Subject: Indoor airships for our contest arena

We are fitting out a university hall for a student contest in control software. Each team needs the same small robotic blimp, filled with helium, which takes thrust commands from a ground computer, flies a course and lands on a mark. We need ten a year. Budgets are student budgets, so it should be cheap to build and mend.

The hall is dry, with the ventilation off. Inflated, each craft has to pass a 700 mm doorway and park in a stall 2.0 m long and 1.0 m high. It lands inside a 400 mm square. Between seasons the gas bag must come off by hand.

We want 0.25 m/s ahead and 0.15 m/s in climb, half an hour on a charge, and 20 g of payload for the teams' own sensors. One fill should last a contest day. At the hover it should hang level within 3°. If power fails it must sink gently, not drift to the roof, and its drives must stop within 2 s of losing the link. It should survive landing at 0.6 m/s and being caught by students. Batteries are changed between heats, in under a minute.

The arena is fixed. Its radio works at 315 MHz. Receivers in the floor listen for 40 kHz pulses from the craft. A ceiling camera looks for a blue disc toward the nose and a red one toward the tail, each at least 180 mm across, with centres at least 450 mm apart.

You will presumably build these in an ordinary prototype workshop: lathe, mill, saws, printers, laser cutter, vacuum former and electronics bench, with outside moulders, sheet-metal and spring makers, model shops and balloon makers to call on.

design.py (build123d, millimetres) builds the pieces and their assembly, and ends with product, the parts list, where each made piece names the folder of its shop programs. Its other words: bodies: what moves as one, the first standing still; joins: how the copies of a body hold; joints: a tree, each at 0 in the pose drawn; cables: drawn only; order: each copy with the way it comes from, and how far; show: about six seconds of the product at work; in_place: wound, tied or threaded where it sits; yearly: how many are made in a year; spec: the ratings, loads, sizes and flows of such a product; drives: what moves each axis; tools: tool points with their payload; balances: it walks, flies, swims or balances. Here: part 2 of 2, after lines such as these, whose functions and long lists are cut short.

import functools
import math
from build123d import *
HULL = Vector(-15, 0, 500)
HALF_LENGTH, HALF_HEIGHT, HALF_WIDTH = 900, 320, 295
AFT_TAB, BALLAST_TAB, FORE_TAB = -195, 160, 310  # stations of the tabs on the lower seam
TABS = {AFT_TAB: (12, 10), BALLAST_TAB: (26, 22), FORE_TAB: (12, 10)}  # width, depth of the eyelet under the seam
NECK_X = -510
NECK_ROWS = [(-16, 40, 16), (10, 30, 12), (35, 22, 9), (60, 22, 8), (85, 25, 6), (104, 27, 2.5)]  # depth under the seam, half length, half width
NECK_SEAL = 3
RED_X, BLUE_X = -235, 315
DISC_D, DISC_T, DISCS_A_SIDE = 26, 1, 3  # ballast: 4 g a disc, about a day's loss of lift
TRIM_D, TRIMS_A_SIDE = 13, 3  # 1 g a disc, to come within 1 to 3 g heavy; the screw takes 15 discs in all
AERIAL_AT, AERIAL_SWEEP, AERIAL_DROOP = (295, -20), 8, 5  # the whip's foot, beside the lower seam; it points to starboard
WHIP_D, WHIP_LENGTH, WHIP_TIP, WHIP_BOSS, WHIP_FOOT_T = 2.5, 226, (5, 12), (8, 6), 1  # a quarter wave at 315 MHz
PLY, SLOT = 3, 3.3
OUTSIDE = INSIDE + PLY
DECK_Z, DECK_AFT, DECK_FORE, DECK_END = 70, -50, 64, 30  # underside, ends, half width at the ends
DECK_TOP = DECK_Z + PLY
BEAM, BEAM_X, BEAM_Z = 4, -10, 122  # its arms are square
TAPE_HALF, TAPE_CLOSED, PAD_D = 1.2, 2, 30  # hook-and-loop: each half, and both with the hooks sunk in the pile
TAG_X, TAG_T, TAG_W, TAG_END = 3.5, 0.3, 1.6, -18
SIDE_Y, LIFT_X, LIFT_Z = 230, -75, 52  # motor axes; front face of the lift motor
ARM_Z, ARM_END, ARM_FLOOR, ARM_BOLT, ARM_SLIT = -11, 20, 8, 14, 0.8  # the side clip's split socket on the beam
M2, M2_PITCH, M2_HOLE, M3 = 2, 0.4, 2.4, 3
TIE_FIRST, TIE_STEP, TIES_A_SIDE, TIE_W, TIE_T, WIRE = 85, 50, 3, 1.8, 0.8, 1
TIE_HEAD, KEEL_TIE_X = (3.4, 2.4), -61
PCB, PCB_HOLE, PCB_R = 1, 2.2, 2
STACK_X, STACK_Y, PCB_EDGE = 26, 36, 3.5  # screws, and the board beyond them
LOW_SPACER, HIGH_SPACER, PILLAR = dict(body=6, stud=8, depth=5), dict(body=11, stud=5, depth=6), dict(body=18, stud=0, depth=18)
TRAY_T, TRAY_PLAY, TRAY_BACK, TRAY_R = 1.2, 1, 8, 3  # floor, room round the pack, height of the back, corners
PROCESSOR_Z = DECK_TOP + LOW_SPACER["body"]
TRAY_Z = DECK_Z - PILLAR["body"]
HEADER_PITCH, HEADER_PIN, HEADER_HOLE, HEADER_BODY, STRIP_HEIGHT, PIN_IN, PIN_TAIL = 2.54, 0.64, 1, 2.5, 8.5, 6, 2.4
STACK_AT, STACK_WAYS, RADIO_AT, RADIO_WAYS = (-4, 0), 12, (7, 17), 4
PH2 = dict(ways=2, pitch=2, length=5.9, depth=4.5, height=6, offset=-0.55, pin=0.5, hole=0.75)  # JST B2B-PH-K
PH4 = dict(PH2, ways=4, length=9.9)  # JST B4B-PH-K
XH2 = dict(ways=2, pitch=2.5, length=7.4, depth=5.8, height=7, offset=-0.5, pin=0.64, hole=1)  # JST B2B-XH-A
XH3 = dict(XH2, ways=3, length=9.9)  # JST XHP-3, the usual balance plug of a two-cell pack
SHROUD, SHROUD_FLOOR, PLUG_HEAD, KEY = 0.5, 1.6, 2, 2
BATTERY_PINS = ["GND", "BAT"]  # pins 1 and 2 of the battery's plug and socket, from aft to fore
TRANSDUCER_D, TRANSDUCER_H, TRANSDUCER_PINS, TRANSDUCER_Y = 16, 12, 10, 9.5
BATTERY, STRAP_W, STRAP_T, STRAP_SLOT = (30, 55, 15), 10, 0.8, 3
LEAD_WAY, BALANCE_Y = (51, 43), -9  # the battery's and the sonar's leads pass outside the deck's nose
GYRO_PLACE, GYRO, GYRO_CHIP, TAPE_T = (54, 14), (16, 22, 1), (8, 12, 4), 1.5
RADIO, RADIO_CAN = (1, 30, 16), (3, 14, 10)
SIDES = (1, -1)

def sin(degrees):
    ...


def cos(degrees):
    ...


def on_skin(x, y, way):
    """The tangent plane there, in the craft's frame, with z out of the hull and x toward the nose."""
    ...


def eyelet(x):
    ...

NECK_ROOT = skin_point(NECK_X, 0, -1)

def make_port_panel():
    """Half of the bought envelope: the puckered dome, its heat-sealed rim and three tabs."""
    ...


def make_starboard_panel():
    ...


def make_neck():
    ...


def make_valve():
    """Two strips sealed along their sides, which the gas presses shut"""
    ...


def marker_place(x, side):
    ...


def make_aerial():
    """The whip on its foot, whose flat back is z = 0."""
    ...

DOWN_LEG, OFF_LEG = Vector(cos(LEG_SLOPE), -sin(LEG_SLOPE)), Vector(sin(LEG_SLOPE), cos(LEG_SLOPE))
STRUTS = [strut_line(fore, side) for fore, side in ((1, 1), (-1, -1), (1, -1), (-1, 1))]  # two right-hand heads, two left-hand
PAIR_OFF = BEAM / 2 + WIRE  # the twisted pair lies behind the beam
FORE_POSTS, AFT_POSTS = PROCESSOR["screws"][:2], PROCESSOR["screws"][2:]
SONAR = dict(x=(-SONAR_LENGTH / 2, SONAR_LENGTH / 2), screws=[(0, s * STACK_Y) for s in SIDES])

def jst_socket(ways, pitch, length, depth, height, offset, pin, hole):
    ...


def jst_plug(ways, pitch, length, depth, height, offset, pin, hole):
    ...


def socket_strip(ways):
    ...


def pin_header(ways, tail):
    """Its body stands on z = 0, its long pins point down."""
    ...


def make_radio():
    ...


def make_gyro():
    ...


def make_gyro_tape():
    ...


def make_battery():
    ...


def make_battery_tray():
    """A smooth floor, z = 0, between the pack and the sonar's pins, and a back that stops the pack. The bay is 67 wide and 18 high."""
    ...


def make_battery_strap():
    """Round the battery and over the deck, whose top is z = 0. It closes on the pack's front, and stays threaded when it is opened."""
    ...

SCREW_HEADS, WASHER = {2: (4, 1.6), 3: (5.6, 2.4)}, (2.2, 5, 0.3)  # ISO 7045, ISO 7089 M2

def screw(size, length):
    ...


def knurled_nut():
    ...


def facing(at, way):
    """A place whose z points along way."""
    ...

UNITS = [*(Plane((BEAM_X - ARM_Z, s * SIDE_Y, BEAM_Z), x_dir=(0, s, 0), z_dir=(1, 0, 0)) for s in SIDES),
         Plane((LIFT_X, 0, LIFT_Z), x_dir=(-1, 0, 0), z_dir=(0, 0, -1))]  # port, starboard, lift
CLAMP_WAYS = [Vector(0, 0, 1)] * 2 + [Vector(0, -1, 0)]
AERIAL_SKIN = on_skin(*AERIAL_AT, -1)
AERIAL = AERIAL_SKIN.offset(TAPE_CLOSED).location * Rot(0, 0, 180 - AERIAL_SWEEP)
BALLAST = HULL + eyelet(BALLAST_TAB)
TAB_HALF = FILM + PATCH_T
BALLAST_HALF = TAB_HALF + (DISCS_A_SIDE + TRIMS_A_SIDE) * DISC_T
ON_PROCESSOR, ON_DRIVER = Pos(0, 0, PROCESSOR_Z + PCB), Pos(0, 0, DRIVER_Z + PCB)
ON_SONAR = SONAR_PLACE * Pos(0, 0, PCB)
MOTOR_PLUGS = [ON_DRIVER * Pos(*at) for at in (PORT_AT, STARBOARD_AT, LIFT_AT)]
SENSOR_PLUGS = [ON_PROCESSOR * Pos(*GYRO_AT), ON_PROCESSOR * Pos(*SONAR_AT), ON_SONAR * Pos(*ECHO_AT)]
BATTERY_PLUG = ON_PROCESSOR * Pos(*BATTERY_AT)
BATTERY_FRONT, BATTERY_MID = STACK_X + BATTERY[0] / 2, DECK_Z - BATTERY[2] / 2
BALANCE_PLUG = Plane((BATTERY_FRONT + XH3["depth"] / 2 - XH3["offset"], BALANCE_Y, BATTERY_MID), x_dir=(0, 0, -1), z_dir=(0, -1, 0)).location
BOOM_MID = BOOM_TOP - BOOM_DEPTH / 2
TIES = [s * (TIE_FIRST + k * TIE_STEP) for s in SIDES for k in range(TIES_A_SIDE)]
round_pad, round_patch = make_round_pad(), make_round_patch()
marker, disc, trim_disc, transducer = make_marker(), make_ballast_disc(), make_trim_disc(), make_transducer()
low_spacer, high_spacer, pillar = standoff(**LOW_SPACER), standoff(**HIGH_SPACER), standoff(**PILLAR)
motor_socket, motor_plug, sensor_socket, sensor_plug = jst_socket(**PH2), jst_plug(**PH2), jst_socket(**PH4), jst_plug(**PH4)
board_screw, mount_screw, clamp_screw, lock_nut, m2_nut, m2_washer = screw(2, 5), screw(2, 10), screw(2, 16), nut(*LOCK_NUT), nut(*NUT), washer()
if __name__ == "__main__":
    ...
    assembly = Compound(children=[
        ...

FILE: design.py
        *[facing((*at, TRAY_Z - TRAY_T), (0, 0, -1)) * low_spacer for at in FORE_POSTS],  # Sonar spacer
        *[ON_DRIVER * Pos(*at) * board_screw for at in AFT_POSTS],  # Driver screw
        *[ON_PROCESSOR * Pos(*at) * board_screw for at in FORE_POSTS],  # Board screw
        *[Pos(*at, DECK_Z - WASHER[2]) * m2_washer for at in AFT_POSTS],  # Board washer
        *[facing((*at, DECK_Z - WASHER[2]), (0, 0, -1)) * m2_nut for at in AFT_POSTS],  # Board nut
        *[ON_SONAR * Pos(*at) * board_screw for at in SONAR["screws"]],  # Sonar screw
        ON_PROCESSOR * Pos(*STACK_AT) * socket_strip(STACK_WAYS),  # Stack socket-1
        ON_PROCESSOR * Pos(*STACK_AT, STRIP_HEIGHT) * pin_header(STACK_WAYS, PIN_TAIL),  # Stack header-1
        ON_PROCESSOR * Pos(*RADIO_AT) * socket_strip(RADIO_WAYS),  # Radio socket-1
        ON_PROCESSOR * Pos(*RADIO_AT, STRIP_HEIGHT) * make_radio(),  # Radio-1
        BATTERY_PLUG * jst_socket(**XH2),  # Battery socket-1
        BATTERY_PLUG * jst_plug(**XH2),  # Battery plug-1
        *[place * motor_socket for place in MOTOR_PLUGS],  # Motor socket
        *[place * motor_plug for place in MOTOR_PLUGS],  # Motor plug
        *[place * sensor_socket for place in SENSOR_PLUGS],  # Sensor socket
        *[place * sensor_plug for place in SENSOR_PLUGS],  # Sensor plug
        ON_SONAR * Pos(0, -TRANSDUCER_Y) * transducer,  # Sonar sender-1
        ON_SONAR * Pos(0, TRANSDUCER_Y) * transducer,  # Sonar receiver-1
        Pos(*GYRO_PLACE, DECK_TOP) * make_gyro_tape(),  # Gyro tape-1
        Pos(*GYRO_PLACE, DECK_TOP + TAPE_T) * make_gyro(),  # Gyro-1
        Pos(STACK_X, 0, TRAY_Z) * make_battery_tray(),  # Battery tray-1
        Pos(STACK_X, 0, DECK_Z) * make_battery(),  # Battery-1
        BALANCE_PLUG * jst_plug(**XH3),  # Balance plug-1
        Pos(STACK_X, 0, DECK_TOP) * make_battery_strap(),  # Battery strap-1
        Pos(HULL) * make_port_panel(),  # Port panel-1
        Pos(HULL) * make_starboard_panel(),  # Starboard panel-1
        Pos(HULL + NECK_ROOT) * make_neck(),  # Filling neck-1
        Pos(HULL + NECK_ROOT) * Pos(0, 0, -NECK_ROWS[-1][0] - NECK_SEAL) * make_valve(),  # Valve-1
        *[marker_place(RED_X, s) * marker for s in SIDES],  # Red marker
        *[marker_place(BLUE_X, s) * marker for s in SIDES],  # Blue marker
        AERIAL_SKIN.location * round_patch,  # Aerial patch-1
        AERIAL * Pos(0, 0, -TAPE_HALF) * round_pad,  # Aerial pad-1
        AERIAL * make_aerial(),  # Aerial-1
        *[facing(BALLAST + Vector(0, s * (TAB_HALF + k * DISC_T), 0), (0, s, 0)) * disc for s in SIDES for k in range(DISCS_A_SIDE)],  # Ballast disc
        *[facing(BALLAST + Vector(0, s * (TAB_HALF + (DISCS_A_SIDE + k) * DISC_T), 0), (0, s, 0)) * trim_disc for s in SIDES for k in range(TRIMS_A_SIDE)],  # Trim disc
        facing(BALLAST - Vector(0, BALLAST_HALF, 0), (0, -1, 0)) * screw(3, 20),  # Ballast screw-1
        facing(BALLAST + Vector(0, BALLAST_HALF, 0), (0, 1, 0)) * knurled_nut(),  # Ballast nut-1
    ])


# ---------------------------------------------------------------- leads and lines


def lead(diameter, finish, points, leaves=None, arrives=None):
    """A cable through points of the airframe, each passed in the direction from its neighbour to its neighbour."""
    points = [Vector(p) for p in points]
    ways = [(b - p).normalized() + (p - a).normalized() for a, p, b in zip(points, points[1:], points[2:])]
    ways = [Vector(leaves or points[1] - points[0]), *ways, Vector(arrives or points[-1] - points[-2])]
    rounded = lambda v: [round(c, 2) for c in v]
    return {"d": diameter, "finish": finish, "through": [["airframe", rounded(p), rounded(w.normalized())] for p, w in zip(points, ways)]}


def plug_top(place, kind, pole=0):
    return (place * Pos(pole * kind["pitch"] / 2, 0, kind["height"] + PLUG_HEAD)).position


UP, DOWN = (0, 0, 1), (0, 0, -1)
POLES = {1: "red plastic", -1: "black plastic"}
TWIST_FROM, TWIST_STEP, TWIST_QUARTERS = 74, 8, 15


def side_lead(unit, pole):
    """Out through the aft window, and twisted along the beam's back to the motor."""
    side, top = SIDES[unit], plug_top(MOTOR_PLUGS[unit], PH2, pole)
    tag = UNITS[unit].from_local_coords((-pole * TAG_X, 0, TAG_END))
    twist = [(BEAM_X - PAIR_OFF + pole * WIRE / 2 * cos(90 * k), side * (TWIST_FROM + k * TWIST_STEP), BEAM_Z + pole * WIRE / 2 * sin(90 * k))
             for k in range(TWIST_QUARTERS + 1)]
    return lead(WIRE, POLES[pole], [top, top + Vector(0, side * 6, 6), (top.X, side * OUTSIDE, top.Z + 7), (top.X + 1, side * 62, BEAM_Z - 6), *twist,
                                    (tag.X - 1, side * (SIDE_Y - ARM_END - 2), BEAM_Z - pole * 0.7), tag + Vector(-6.5 + pole, -side * (5.5 - pole), -pole * 0.7), tag], UP, (1, 0, 0))


def lift_lead(pole):
    """Aft through the tie on the boom, and down to the motor."""
    top, tag = plug_top(MOTOR_PLUGS[2], PH2, pole), UNITS[2].from_local_coords((pole * TAG_X, 0, TAG_END))
    tied = [(KEEL_TIE_X + along, -(PLY + WIRE) / 2 - off, BOOM_MID) for along, off in ((5, 0.4), (0, 0))]
    way = [Vector(x, y, z + pole * 0.7) for x, y, z in ((-32, -3, 107), (-41, -6, 102), (-49, -4, 96), *tied)]
    return lead(WIRE, POLES[pole], [top, *way, tag + Vector(0, -2.5, 17), tag], UP, DOWN)


def battery_lead(pin):
    """From the pack's end, ahead of the pillar, round the deck's nose to its pin: red to BAT, black to GND. Nothing is threaded to change the pack."""
    pole = 2 * pin - 3
    top, root = plug_top(BATTERY_PLUG, XH2, pole), Vector(BATTERY_FRONT - 7, -BATTERY[1] / 2, BATTERY_MID + 3 - pole)
    x, y = LEAD_WAY[0] + pole, -LEAD_WAY[1]
    return lead(1.4, {"BAT": "red plastic", "GND": "black plastic"}[BATTERY_PINS[pin - 1]],
                [root, root + Vector(4, -9, 0), (x - 3, y, root.Z + 2), (x, y, DECK_TOP), (x - 4, y + 4, 91), top + Vector(9, -4, 11 - pole), top], (0, -1, 0), DOWN)


def balance_lead(cell, finish):
    """From the pack's end to the plug on its front, which takes the charger."""
    root, top = Vector(BATTERY_FRONT - 3, -BATTERY[1] / 2, BATTERY_MID - 3 - 1.2 * cell), plug_top(BALANCE_PLUG, XH3, 2 * cell)
    return lead(0.8, finish, [root, Vector(BATTERY_FRONT + 1.5, root.Y - 5, root.Z), (top.X + 2, root.Y, (root.Z + top.Z) / 2), top], (0, -1, 0), (0, 1, 0))


CORE, CORES = 0.8, {-3: "red plastic", -1: "black plastic", 1: "yellow plastic", 3: "white plastic"}  # 5 V, ground, two signals


def sensor_core(pole, plug, way, end, arrives):
    """One of the four cores that run as a bundle from a plug on the processor board."""
    points = [plug_top(plug, PH4, pole), *map(Vector, way), end]
    bundle = []
    for before, at, after in zip(points, points[1:], points[2:]):
        across = Plane(at, x_dir=(after - before).cross(Vector(0, 1, 0)), z_dir=after - before)
        bundle.append(across.from_local_coords((0.75 * CORE * cos(45 * pole), 0.75 * CORE * sin(45 * pole))))
    return lead(CORE, CORES[pole], [points[0], *bundle, end], UP, arrives)


SONAR_WAY = [(33, 33, 99), (47, 41, 91), (*LEAD_WAY, DECK_TOP), (49, 42, 44), (37, 32, 26)]
SONAR_LEAD = [sensor_core(pole, SENSOR_PLUGS[1], SONAR_WAY, plug_top(SENSOR_PLUGS[2], PH4, pole), UP) for pole in CORES]
GYRO_WAY = [(29, 18, 98), (42, 20, 98), (52, 21, 88)]
GYRO_PADS = Vector(GYRO_PLACE[0], GYRO_PLACE[1] + GYRO[1] / 2 - 3, DECK_TOP + TAPE_T + GYRO[2])
GYRO_LEAD = [sensor_core(pole, SENSOR_PLUGS[0], GYRO_WAY, GYRO_PADS + Vector(pole, 0, 0), DOWN) for pole in CORES]
FEED_D, FEED_WAY = 1.2, (70, 130, 190, 240)  # the aerial's coaxial lead lies along the belly
FEED_END = AERIAL * Pos(0, 0, WHIP_FOOT_T + WHIP_BOSS[1] / 2)
FEED = lead(FEED_D, "black plastic", [(RADIO_AT[0], RADIO_AT[1], PROCESSOR_Z + PCB + STRIP_HEIGHT + HEADER_BODY + RADIO[2]), (14, 6, 140), (34, -14, 168),
                                      *(on_skin(x, AERIAL_AT[1], -1).offset(2).origin for x in FEED_WAY),
                                      FEED_END.position - AERIAL_SKIN.x_dir * WHIP_BOSS[0] / 2], UP, AERIAL_SKIN.x_dir)
TRAIL_AFT, TRAIL_FORE = (HULL + NECK_ROOT + Vector(s * NECK_ROWS[-1][1], 0, -NECK_ROWS[-1][0]) for s in (-1, 1))
TRAIL_D, TRAIL_LOW = 3, 20  # a loop from both corners of the neck, clear of the floor when the craft stands
TRAIL_LINE = lead(TRAIL_D, "#5a4630 cloth", [TRAIL_AFT, (TRAIL_AFT.X, 0, 50), (HULL.X + NECK_X, 0, TRAIL_LOW), (TRAIL_FORE.X, 0, 50), TRAIL_FORE], DOWN, UP)


def handling_line(x, length):
    knot = HULL + eyelet(x) - Vector(0, 0, TABS[x][0] / 2)
    return lead(1.5, "#5a4630 cloth", [knot, knot + Vector(-4, 0, -length / 2), knot + Vector(-12, 0, -length)], DOWN)


# ---------------------------------------------------------------- the product


def copies(name, count):
    return [f"{name}-{k}" for k in range(1, count + 1)]


def made(folder, material, finish, **more):
    return {"folder": folder, "material": material, "finish": finish, **more}


def bought(name, material, finish, grams, **more):
    return {"bought": name, "material": material, "finish": finish, "grams": grams, **more}


def put(names, way, travel):
    return {"put": [names] if isinstance(names, str) else names, "from": [round(c, 4) for c in Vector(way)], "travel": travel}


def motor(k):
    return [f"Motor can-{k}", f"Motor cap-{k}", f"Motor rotor-{k}", *(f"Motor {part}-{2 * k - j}" for part in ("magnet", "bush", "brush") for j in (1, 0))]


def bolted(name, k):
    return [put(f"{name} screw-{k}", CLAMP_WAYS[k - 1], 20), put(f"{name} nut-{k}", -CLAMP_WAYS[k - 1], 8)]


def drive_unit(k):
    unit = UNITS[k - 1]
    return {"group": AXES[k - 1] + " unit", "steps": [
        {"put": motor(k)}, put(f"Propeller-{k}", unit.z_dir, 12), put(f"Capacitor-{k}", unit.y_dir, 12), put(CLIPS[k - 1], -unit.x_dir, 25), *bolted("Clamp", k)]}


def nylon_standoff(grams, body, stud, depth):
    thread = lambda male, start, end: {"male": male, "d": M2, "pitch": M2_PITCH, "from": [0, 0, start], "to": [0, 0, end]}
    return bought(f"nylon hexagon standoff M2 x {body}, " + (f"male-female, stud {stud}" if stud else "female-female"), "PA6", "white plastic", grams,
                  threads=[thread(False, body, body - depth), *([thread(True, 0, -stud)] if stud else [])])


ENVELOPE = "blimp envelope 1.8 m, 354 l: two heat-sealed panels of 25 um nylon laminate, with neck, non-return valve and reinforced tabs"
MOTOR = "brushed DC motor, N20 size, 6 V 3 W"
PACK = "lithium polymer battery 2S 7.4 V 800 mAh, with protection circuit, thermistor and balance lead"
TAPE, DOT = "self-adhesive hook-and-loop tape 12 x 90", "self-adhesive hook-and-loop dot 30"
TIE = "cable tie 1.8 x 71"
AXES = ["port", "starboard", "lift"]
CLIPS = ["Side clip-1", "Side clip-2", "Lift clip-1"]
FEET = ["Port foot-1", "Starboard foot-1"]
PANELS = ["Port panel-1", "Starboard panel-1"]
HEADS = copies("Right strut head", 2) + copies("Left strut head", 2)
SENSOR_BOARDS = ["Processor board-1", "Processor board-1", "Sonar board-1"]

product = {
    "name": "Autonomous indoor contest blimp",
    "yearly": 10,
    "pieces": {
        "Deck": made("deck", "plywood", "plywood"),
        "Former": made("former", "plywood", "plywood"),
        "Keel": made("keel", "plywood", "plywood"),
        "Side plate": made("side_plate", "plywood", "plywood"),
        "Leg": made("leg", "plywood", "plywood"),
        "Port foot": made("port_foot", "PA12", "#3a2c22 plastic"),
        "Starboard foot": made("starboard_foot", "PA12", "#3a2c22 plastic"),
        "Saddle rail": made("saddle_rail", "spruce", "spruce"),
        "Cross beam": made("cross_beam", "bamboo", "bamboo"),
        "Strut shoe": made("strut_shoe", "PA12", "black plastic"),
        "Strut": made("strut", "bamboo", "bamboo"),
        "Right strut head": made("right_strut_head", "PA12", "white plastic"),
        "Left strut head": made("left_strut_head", "PA12", "white plastic"),
        "Side clip": made("side_clip", "PA12", "black plastic"),
        "Lift clip": made("lift_clip", "PA12", "black plastic"),
        "Propeller": made("propeller", "PA12", "#2a211c plastic"),
        "Processor board": made("processor_board", "FR4", "green"),
        "Driver board": made("driver_board", "FR4", "green"),
        "Sonar board": made("sonar_board", "FR4", "green"),
        "Battery tray": made("battery_tray", "PA12", "black plastic"),
        "Gyro tape": made("gyro_tape", "foam", "white foam"),
        "Red marker": made("marker", "PET", "#a3161c plastic", flexible=True),
        "Blue marker": made("marker", "PET", "#1f2c86 plastic", flexible=True),
        "Ballast disc": made("ballast_disc", "mild steel S235", "blackened steel"),
        "Trim disc": made("trim_disc", "mild steel S235", "blackened steel"),
        "Port panel": bought(ENVELOPE, "PA6", "#eceae4 plastic", 46, flexible=True),
        "Starboard panel": bought(ENVELOPE, "PA6", "#eceae4 plastic", 46, flexible=True),
        "Filling neck": bought(ENVELOPE, "PA6", "#c9c8bc plastic", 1, flexible=True),
        "Valve": bought(ENVELOPE, "HDPE", "clear", 0.3, flexible=True),
        # A pad is the hook half, stuck to the gondola; a patch is the loop half, stuck to the film. They peel apart by hand.
        "Saddle pad": bought(TAPE, "fabric", "#3a3a38 cloth", 0.4),
        "Saddle patch": bought(TAPE, "fabric", "#3a3a38 cloth", 0.4),
        "Strut pad": bought(DOT, "fabric", "white cloth", 0.25),
        "Strut patch": bought(DOT, "fabric", "white cloth", 0.25),
        "Aerial pad": bought(DOT, "fabric", "white cloth", 0.25),
        "Aerial patch": bought(DOT, "fabric", "white cloth", 0.25),
        "Aerial": bought("whip aerial 315 MHz, quarter wave, with foot and coaxial lead", "PVC", "#1c1c24 plastic", 3),
        "Motor can": bought(MOTOR, "steel DC01", "zinc steel", 2.1),
        "Motor magnet": bought(MOTOR, "ferrite", "dark grey paint", 0.45),
        "Motor bush": bought(MOTOR, "sintered bronze", "bronze", 0.07),
        "Motor cap": bought(MOTOR, "PA6-GF30", "black plastic", 0.3),
        "Motor brush": bought(MOTOR, "phosphor bronze", "brass", 0.06),
        "Motor rotor": bought(MOTOR, "steel C45", "copper", 1.9),
        "Capacitor": bought("ceramic capacitor 100 nF 50 V, axial", "ceramic", "#d9a520 plastic", 0.1),
        "Battery": bought(PACK, "PVC", "#2b2a6e plastic", 48),
        "Balance plug": bought(PACK, "PA6", "white plastic", 0.3),
        "Battery strap": bought("hook-and-loop strap 10 x 115", "fabric", "black cloth", 0.6, flexible=True),
        "Radio": bought("radio transceiver module 315 MHz, 5 V 0.1 W", "FR4", "#1c5a30 plastic", 4),
        "Gyro": bought("rate gyro sensor module, one axis, 5 V", "FR4", "#1c5a30 plastic", 2),
        "Sonar sender": bought("ultrasonic transducer 40 kHz, 16 mm, sender", "aluminium 6061-T6", "aluminium", 2),
        "Sonar receiver": bought("ultrasonic transducer 40 kHz, 16 mm, receiver", "aluminium 6061-T6", "aluminium", 2),
        "Stack socket": bought("board-to-board connector, socket 1 x 12, 2.54 mm, 3 A", "PBT-GF30", "black plastic", 1),
        "Stack header": bought("board-to-board connector, pin plug 1 x 12, 2.54 mm, 3 A", "PBT-GF30", "black plastic", 0.7),
        "Radio socket": bought("socket strip 1 x 4, 2.54 mm", "PBT-GF30", "black plastic", 0.35),
        "Battery socket": bought("connector JST B2B-XH-A, 3 A", "PA6", "white plastic", 0.3),
        "Battery plug": bought("connector plug JST XHP-2, 3 A", "PA6", "white plastic", 0.3),
        "Motor socket": bought("connector JST B2B-PH-K, 2 A", "PA6", "white plastic", 0.15),
        "Motor plug": bought("connector plug JST PHR-2, 2 A", "PA6", "white plastic", 0.15),
        "Sensor socket": bought("connector JST B4B-PH-K", "PA6", "white plastic", 0.25),
        "Sensor plug": bought("connector plug JST PHR-4", "PA6", "white plastic", 0.25),
        "Cable tie": bought(TIE, "PA6", "black plastic", 0.06, flexible=True),
        "Keel tie": bought(TIE, "PA6", "black plastic", 0.07, flexible=True),
        "Clamp screw": {"bought": "ISO7045 M2x16"},
        "Clamp nut": {"bought": "ISO10511 M2"},
        "Mount screw": {"bought": "ISO7045 M2x10"},
        "Mount nut": {"bought": "ISO10511 M2"},
        "Low spacer": nylon_standoff(0.1, **LOW_SPACER),
        "High spacer": nylon_standoff(0.2, **HIGH_SPACER),
        "Pillar": nylon_standoff(0.2, **PILLAR),
        "Sonar spacer": nylon_standoff(0.1, **LOW_SPACER),
        "Driver screw": {"bought": "ISO7045 M2x5"},
        "Board screw": {"bought": "ISO7045 M2x5"},
        "Board washer": {"bought": "ISO7089 M2"},
        "Board nut": {"bought": "ISO4032 M2"},
        "Sonar screw": {"bought": "ISO7045 M2x5"},
        "Ballast screw": {"bought": "ISO7045 M3x20"},
        "Ballast nut": {"bought": "DIN466 M3"},
    },
    "bodies": {"airframe": ["Deck-1"], **{f"{axis} propeller": [f"Motor rotor-{k}", f"Propeller-{k}"] for k, axis in enumerate(AXES, 1)}},
    "joins": [
        ["Former-1", "Deck-1", "glue"], ["Keel-1", "Deck-1", "glue"], ["Keel-1", "Former-1", "glue"],
        *([foot, f"Leg-{k}", "glue"] for k, foot in enumerate(FEET, 1)),
        *([f"{a}-{k}", b.format(k), "glue"] for k in (1, 2) for a, b in (
            ("Side plate", "Deck-1"), ("Side plate", "Former-1"), ("Side plate", "Cross beam-1"), ("Leg", "Former-1"),
            ("Saddle rail", "Side plate-{}"), ("Saddle pad", "Saddle rail-{}"))),
        *([clip_name, "Cross beam-1", "clamp"] for clip_name in CLIPS[:2]),
        *([f"{name}-{k}", PANELS[k - 1], "glue"] for k in (1, 2) for name in ("Saddle patch", "Red marker", "Blue marker")),
        *([a, b, "glue"] for k, (head_name, s) in enumerate(zip(HEADS, STRUTS), 1) for a, b in (
            (f"Strut shoe-{k}", "Deck-1"), (f"Strut-{k}", f"Strut shoe-{k}"), (f"Strut-{k}", head_name), (f"Strut pad-{k}", head_name),
            (f"Strut patch-{k}", PANELS[s["head"].origin.Y < 0]))),
        ["Aerial patch-1", PANELS[1], "glue"], ["Aerial pad-1", "Aerial-1", "glue"],
        *(join for k in (1, 2, 3) for join in (
            [CLIPS[k - 1], f"Motor can-{k}", "clamp"], [f"Propeller-{k}", f"Motor rotor-{k}", "press"],
            [f"Capacitor-{k}", f"Motor brush-{2 * k - 1}", "solder"], [f"Capacitor-{k}", f"Motor brush-{2 * k}", "solder"],
            [f"Motor socket-{k}", "Driver board-1", "solder"], [f"Motor plug-{k}", f"Motor socket-{k}", "press"],
            [f"Sensor socket-{k}", SENSOR_BOARDS[k - 1], "solder"], [f"Sensor plug-{k}", f"Sensor socket-{k}", "press"])),
        *([name, "Processor board-1", "solder"] for name in ("Battery socket-1", "Stack socket-1", "Radio socket-1")),
        ["Stack header-1", "Driver board-1", "solder"], ["Sonar sender-1", "Sonar board-1", "solder"], ["Sonar receiver-1", "Sonar board-1", "solder"],
        ["Battery plug-1", "Battery socket-1", "press"], ["Radio-1", "Radio socket-1", "press"], ["Stack header-1", "Stack socket-1", "press"],
        ["Gyro tape-1", "Deck-1", "glue"], ["Gyro-1", "Gyro tape-1", "glue"],
        ["Battery strap-1", "Deck-1", "tie"], ["Battery strap-1", "Battery-1", "tie"],
        *([name, "Cross beam-1", "tie"] for name in copies("Cable tie", len(TIES))), ["Keel tie-1", "Keel-1", "tie"],
    ],
    "joints": [{"name": axis, "type": "hinge", "on": "airframe", "moves": f"{axis} propeller", "at": list(u.origin), "axis": list(u.z_dir)}
               for axis, u in zip(AXES, UNITS)],
    # Each motor has 4 ohm and 2 mN m/A, and loses 0.05 A to friction. Its driver chops at 0.6 A, 0.55 A in the mean, whatever the firmware asks:
    #   1.0 mN m and 9,900 rpm at 4.3 V, 2.4 W in. Running or blocked it sheds 1.3 W at most, which warms the can by about 30 K.
    #   The peak is what the driver lets through; unlimited, the motor would stall at 1.5 A and 3 mN m.
    "drives": [{"joint": axis, "by": [f"Motor can-{k}", f"Motor rotor-{k}"], "rated": 0.001, "peak": 0.0011, "speed": 9400 * 6, "brake": False}
               for k, axis in enumerate(AXES, 1)],
    "tools": [{"on": "Deck-1", "at": [GYRO_PLACE[0], -GYRO_PLACE[1], DECK_TOP], "payload_kg": 0.02}],  # carried in place of five ballast discs
    # It floats: 354 l of helium lift 365 g, 280 mm over the centre of gravity, which rights it. Ballast leaves it about 2 g heavy, against 12 g of thrust.
    "balances": True,
    # Battery, 7.4 V, 1.1 A at full throttle and 1.75 A at most: red to pin 2 (BAT) and black to pin 1 (GND) of processor J1 (3 A), resettable fuse F1
    #   (1.5 A, trips by 3 A), Q2 against a reversed pack, then Q1 (6 A), whose gate switch SW1 works. SW1 cuts all drives.
    # Motor rail, 7.4 V, 1.65 A at most: two pins of the stack header to the driver board. Its DRV8411 bridges (4 A peak) keep their own dead time,
    #   limit each motor to 0.6 A and shut down on a short or heat. They sleep in reset: while programming, and when the watchdog bites 1 s after the last command.
    #   Port motor: driver U1 bridge A, plug J2 (2 A). Starboard motor: driver U2 bridge B, plug J3. Twisted pairs along the beam.
    #   Lift motor: driver U1 bridge B, plug J4, a pair along the keel.
    # Logic rail, 5 V, 0.1 A, from processor U2: the processor; the radio in socket J3, on the serial port, with a coaxial lead to the whip;
    #   the gyro on J4, to two analogue inputs; the sonar board on J5, to a port pin and an analogue input; each by a four-core lead.
    "cables": [*(side_lead(unit, pole) for unit in (0, 1) for pole in POLES), *map(lift_lead, POLES), *map(battery_lead, (1, 2)),
               *map(balance_lead, (-1, 0, 1), ("red plastic", "white plastic", "black plastic")), *SONAR_LEAD, *GYRO_LEAD, FEED, TRAIL_LINE,
               handling_line(AFT_TAB, 95), handling_line(BALLAST_TAB, 125), handling_line(FORE_TAB, 160)],
    "order": [
        {"put": ["Deck-1"]}, put("Former-1", DOWN, 20), put("Keel-1", (-1, 0, 0), 60),
        # The deck is fitted out while it is open on all sides, and the strap is threaded before the tray and the boards cover its way
        put(copies("Low spacer", 4), UP, 20), put(copies("Board washer", 2), DOWN, 20), put(copies("Board nut", 2), DOWN, 20), put(copies("Pillar", 2), DOWN, 20),
        put(["Battery-1", "Balance plug-1"], (1, 0, 0), 70), {"put": ["Battery strap-1"], "in_place": "threaded"},
        put("Battery tray-1", DOWN, 30), put(copies("Sonar spacer", 2), DOWN, 20),
        {"group": "processor", "steps": [{"put": ["Processor board-1"]},
                                         put(["Battery socket-1", "Stack socket-1", "Radio socket-1", "Sensor socket-1", "Sensor socket-2"], UP, 15)]},
        {"group": "driver", "steps": [{"put": ["Driver board-1"]}, put(copies("Motor socket", 3), UP, 10), put("Stack header-1", DOWN, 10)]},
        {"group": "sonar", "steps": [{"put": ["Sonar board-1"]}, put(["Sensor socket-3", "Sonar sender-1", "Sonar receiver-1"], DOWN, 20)]},
        put("@processor", UP, 40), put(copies("Board screw", 2), UP, 20), put(copies("High spacer", 2), UP, 20),
        put("@driver", UP, 30), put(copies("Driver screw", 2), UP, 20),
        put("@sonar", DOWN, 30), put(copies("Sonar screw", 2), DOWN, 20),
        put("Radio-1", UP, 30), put("Gyro tape-1", UP, 30), put("Gyro-1", UP, 30),
        put("Side plate-1", (0, 1, 0), 50), put("Cross beam-1", (0, -1, 0), SIDE_Y), put("Side plate-2", (0, -1, 0), SIDE_Y),
        *(step for k, s in enumerate(SIDES, 1) for step in (
            put(f"Leg-{k}", (0, s * OFF_LEG.X, OFF_LEG.Y), 40), put(FEET[k - 1], (0, s * DOWN_LEG.X, DOWN_LEG.Y), 25), put(f"Saddle rail-{k}", UP, 15))),
        *map(drive_unit, (1, 2, 3)),
        put("@port unit", (0, 1, 0), 60), put("@starboard unit", (0, -1, 0), 60), put("@lift unit", DOWN, 80),
        *(step for k in (1, 2, 3) for step in bolted("Mount", k)),
        put(copies("Motor plug", 3), UP, 12), put(["Battery plug-1", "Sensor plug-1", "Sensor plug-2"], UP, 30), put("Sensor plug-3", DOWN, 30),
        {"put": [*copies("Cable tie", len(TIES)), "Keel tie-1"], "in_place": "tied"},
        put(copies("Strut shoe", 4), UP, 30),
        # Each tape goes on closed, so that its loop half is stuck to the film in the right place
        *(step for k, (name, s) in enumerate(zip(HEADS, STRUTS), 1) for step in (
            put(f"Strut-{k}", s["start"].z_dir, 30), put(name, s["start"].z_dir, 20), put([f"Strut pad-{k}", f"Strut patch-{k}"], -s["head"].z_dir, 15))),
        *(put([f"Saddle pad-{k}", f"Saddle patch-{k}"], UP, 50) for k in (1, 2)),
        {"group": "envelope", "steps": [
            {"put": [*PANELS, "Filling neck-1", "Valve-1"]}, put(copies("Red marker", 2) + copies("Blue marker", 2), UP, 50),
            put(["Aerial patch-1", "Aerial pad-1"], DOWN, 20), put("Aerial-1", DOWN, 30),
            *(put(f"{name}-{j * count + k}", (0, s, 0), 20) for name, count in (("Ballast disc", DISCS_A_SIDE), ("Trim disc", TRIMS_A_SIDE))
              for j, s in enumerate(SIDES) for k in range(1, count + 1)),
            put("Ballast screw-1", (0, -1, 0), 30), put("Ballast nut-1", (0, 1, 0), 20)]},
        put("@envelope", UP, 150),
    ],
    "show": [
        {"move": {"lift": -1080}, "seconds": 1.2, "steady": True},
        {"move": {"port": 720, "starboard": -720, "lift": -1440}, "seconds": 1.2, "steady": True},
        {"move": {"port": 2160, "starboard": 720, "lift": -1800}, "seconds": 1.8, "steady": True},
        {"move": {"port": 1440, "starboard": 0}, "seconds": 0.8, "steady": True},
        {"move": {"lift": -720}, "seconds": 1.2, "steady": True},
    ],
    "spec": {"grams": 365, "size": [2 * HALF_LENGTH, 2 * HALF_WIDTH, None], "volts": 7.4, "watts": 10, "run_hours": 0.5},
}
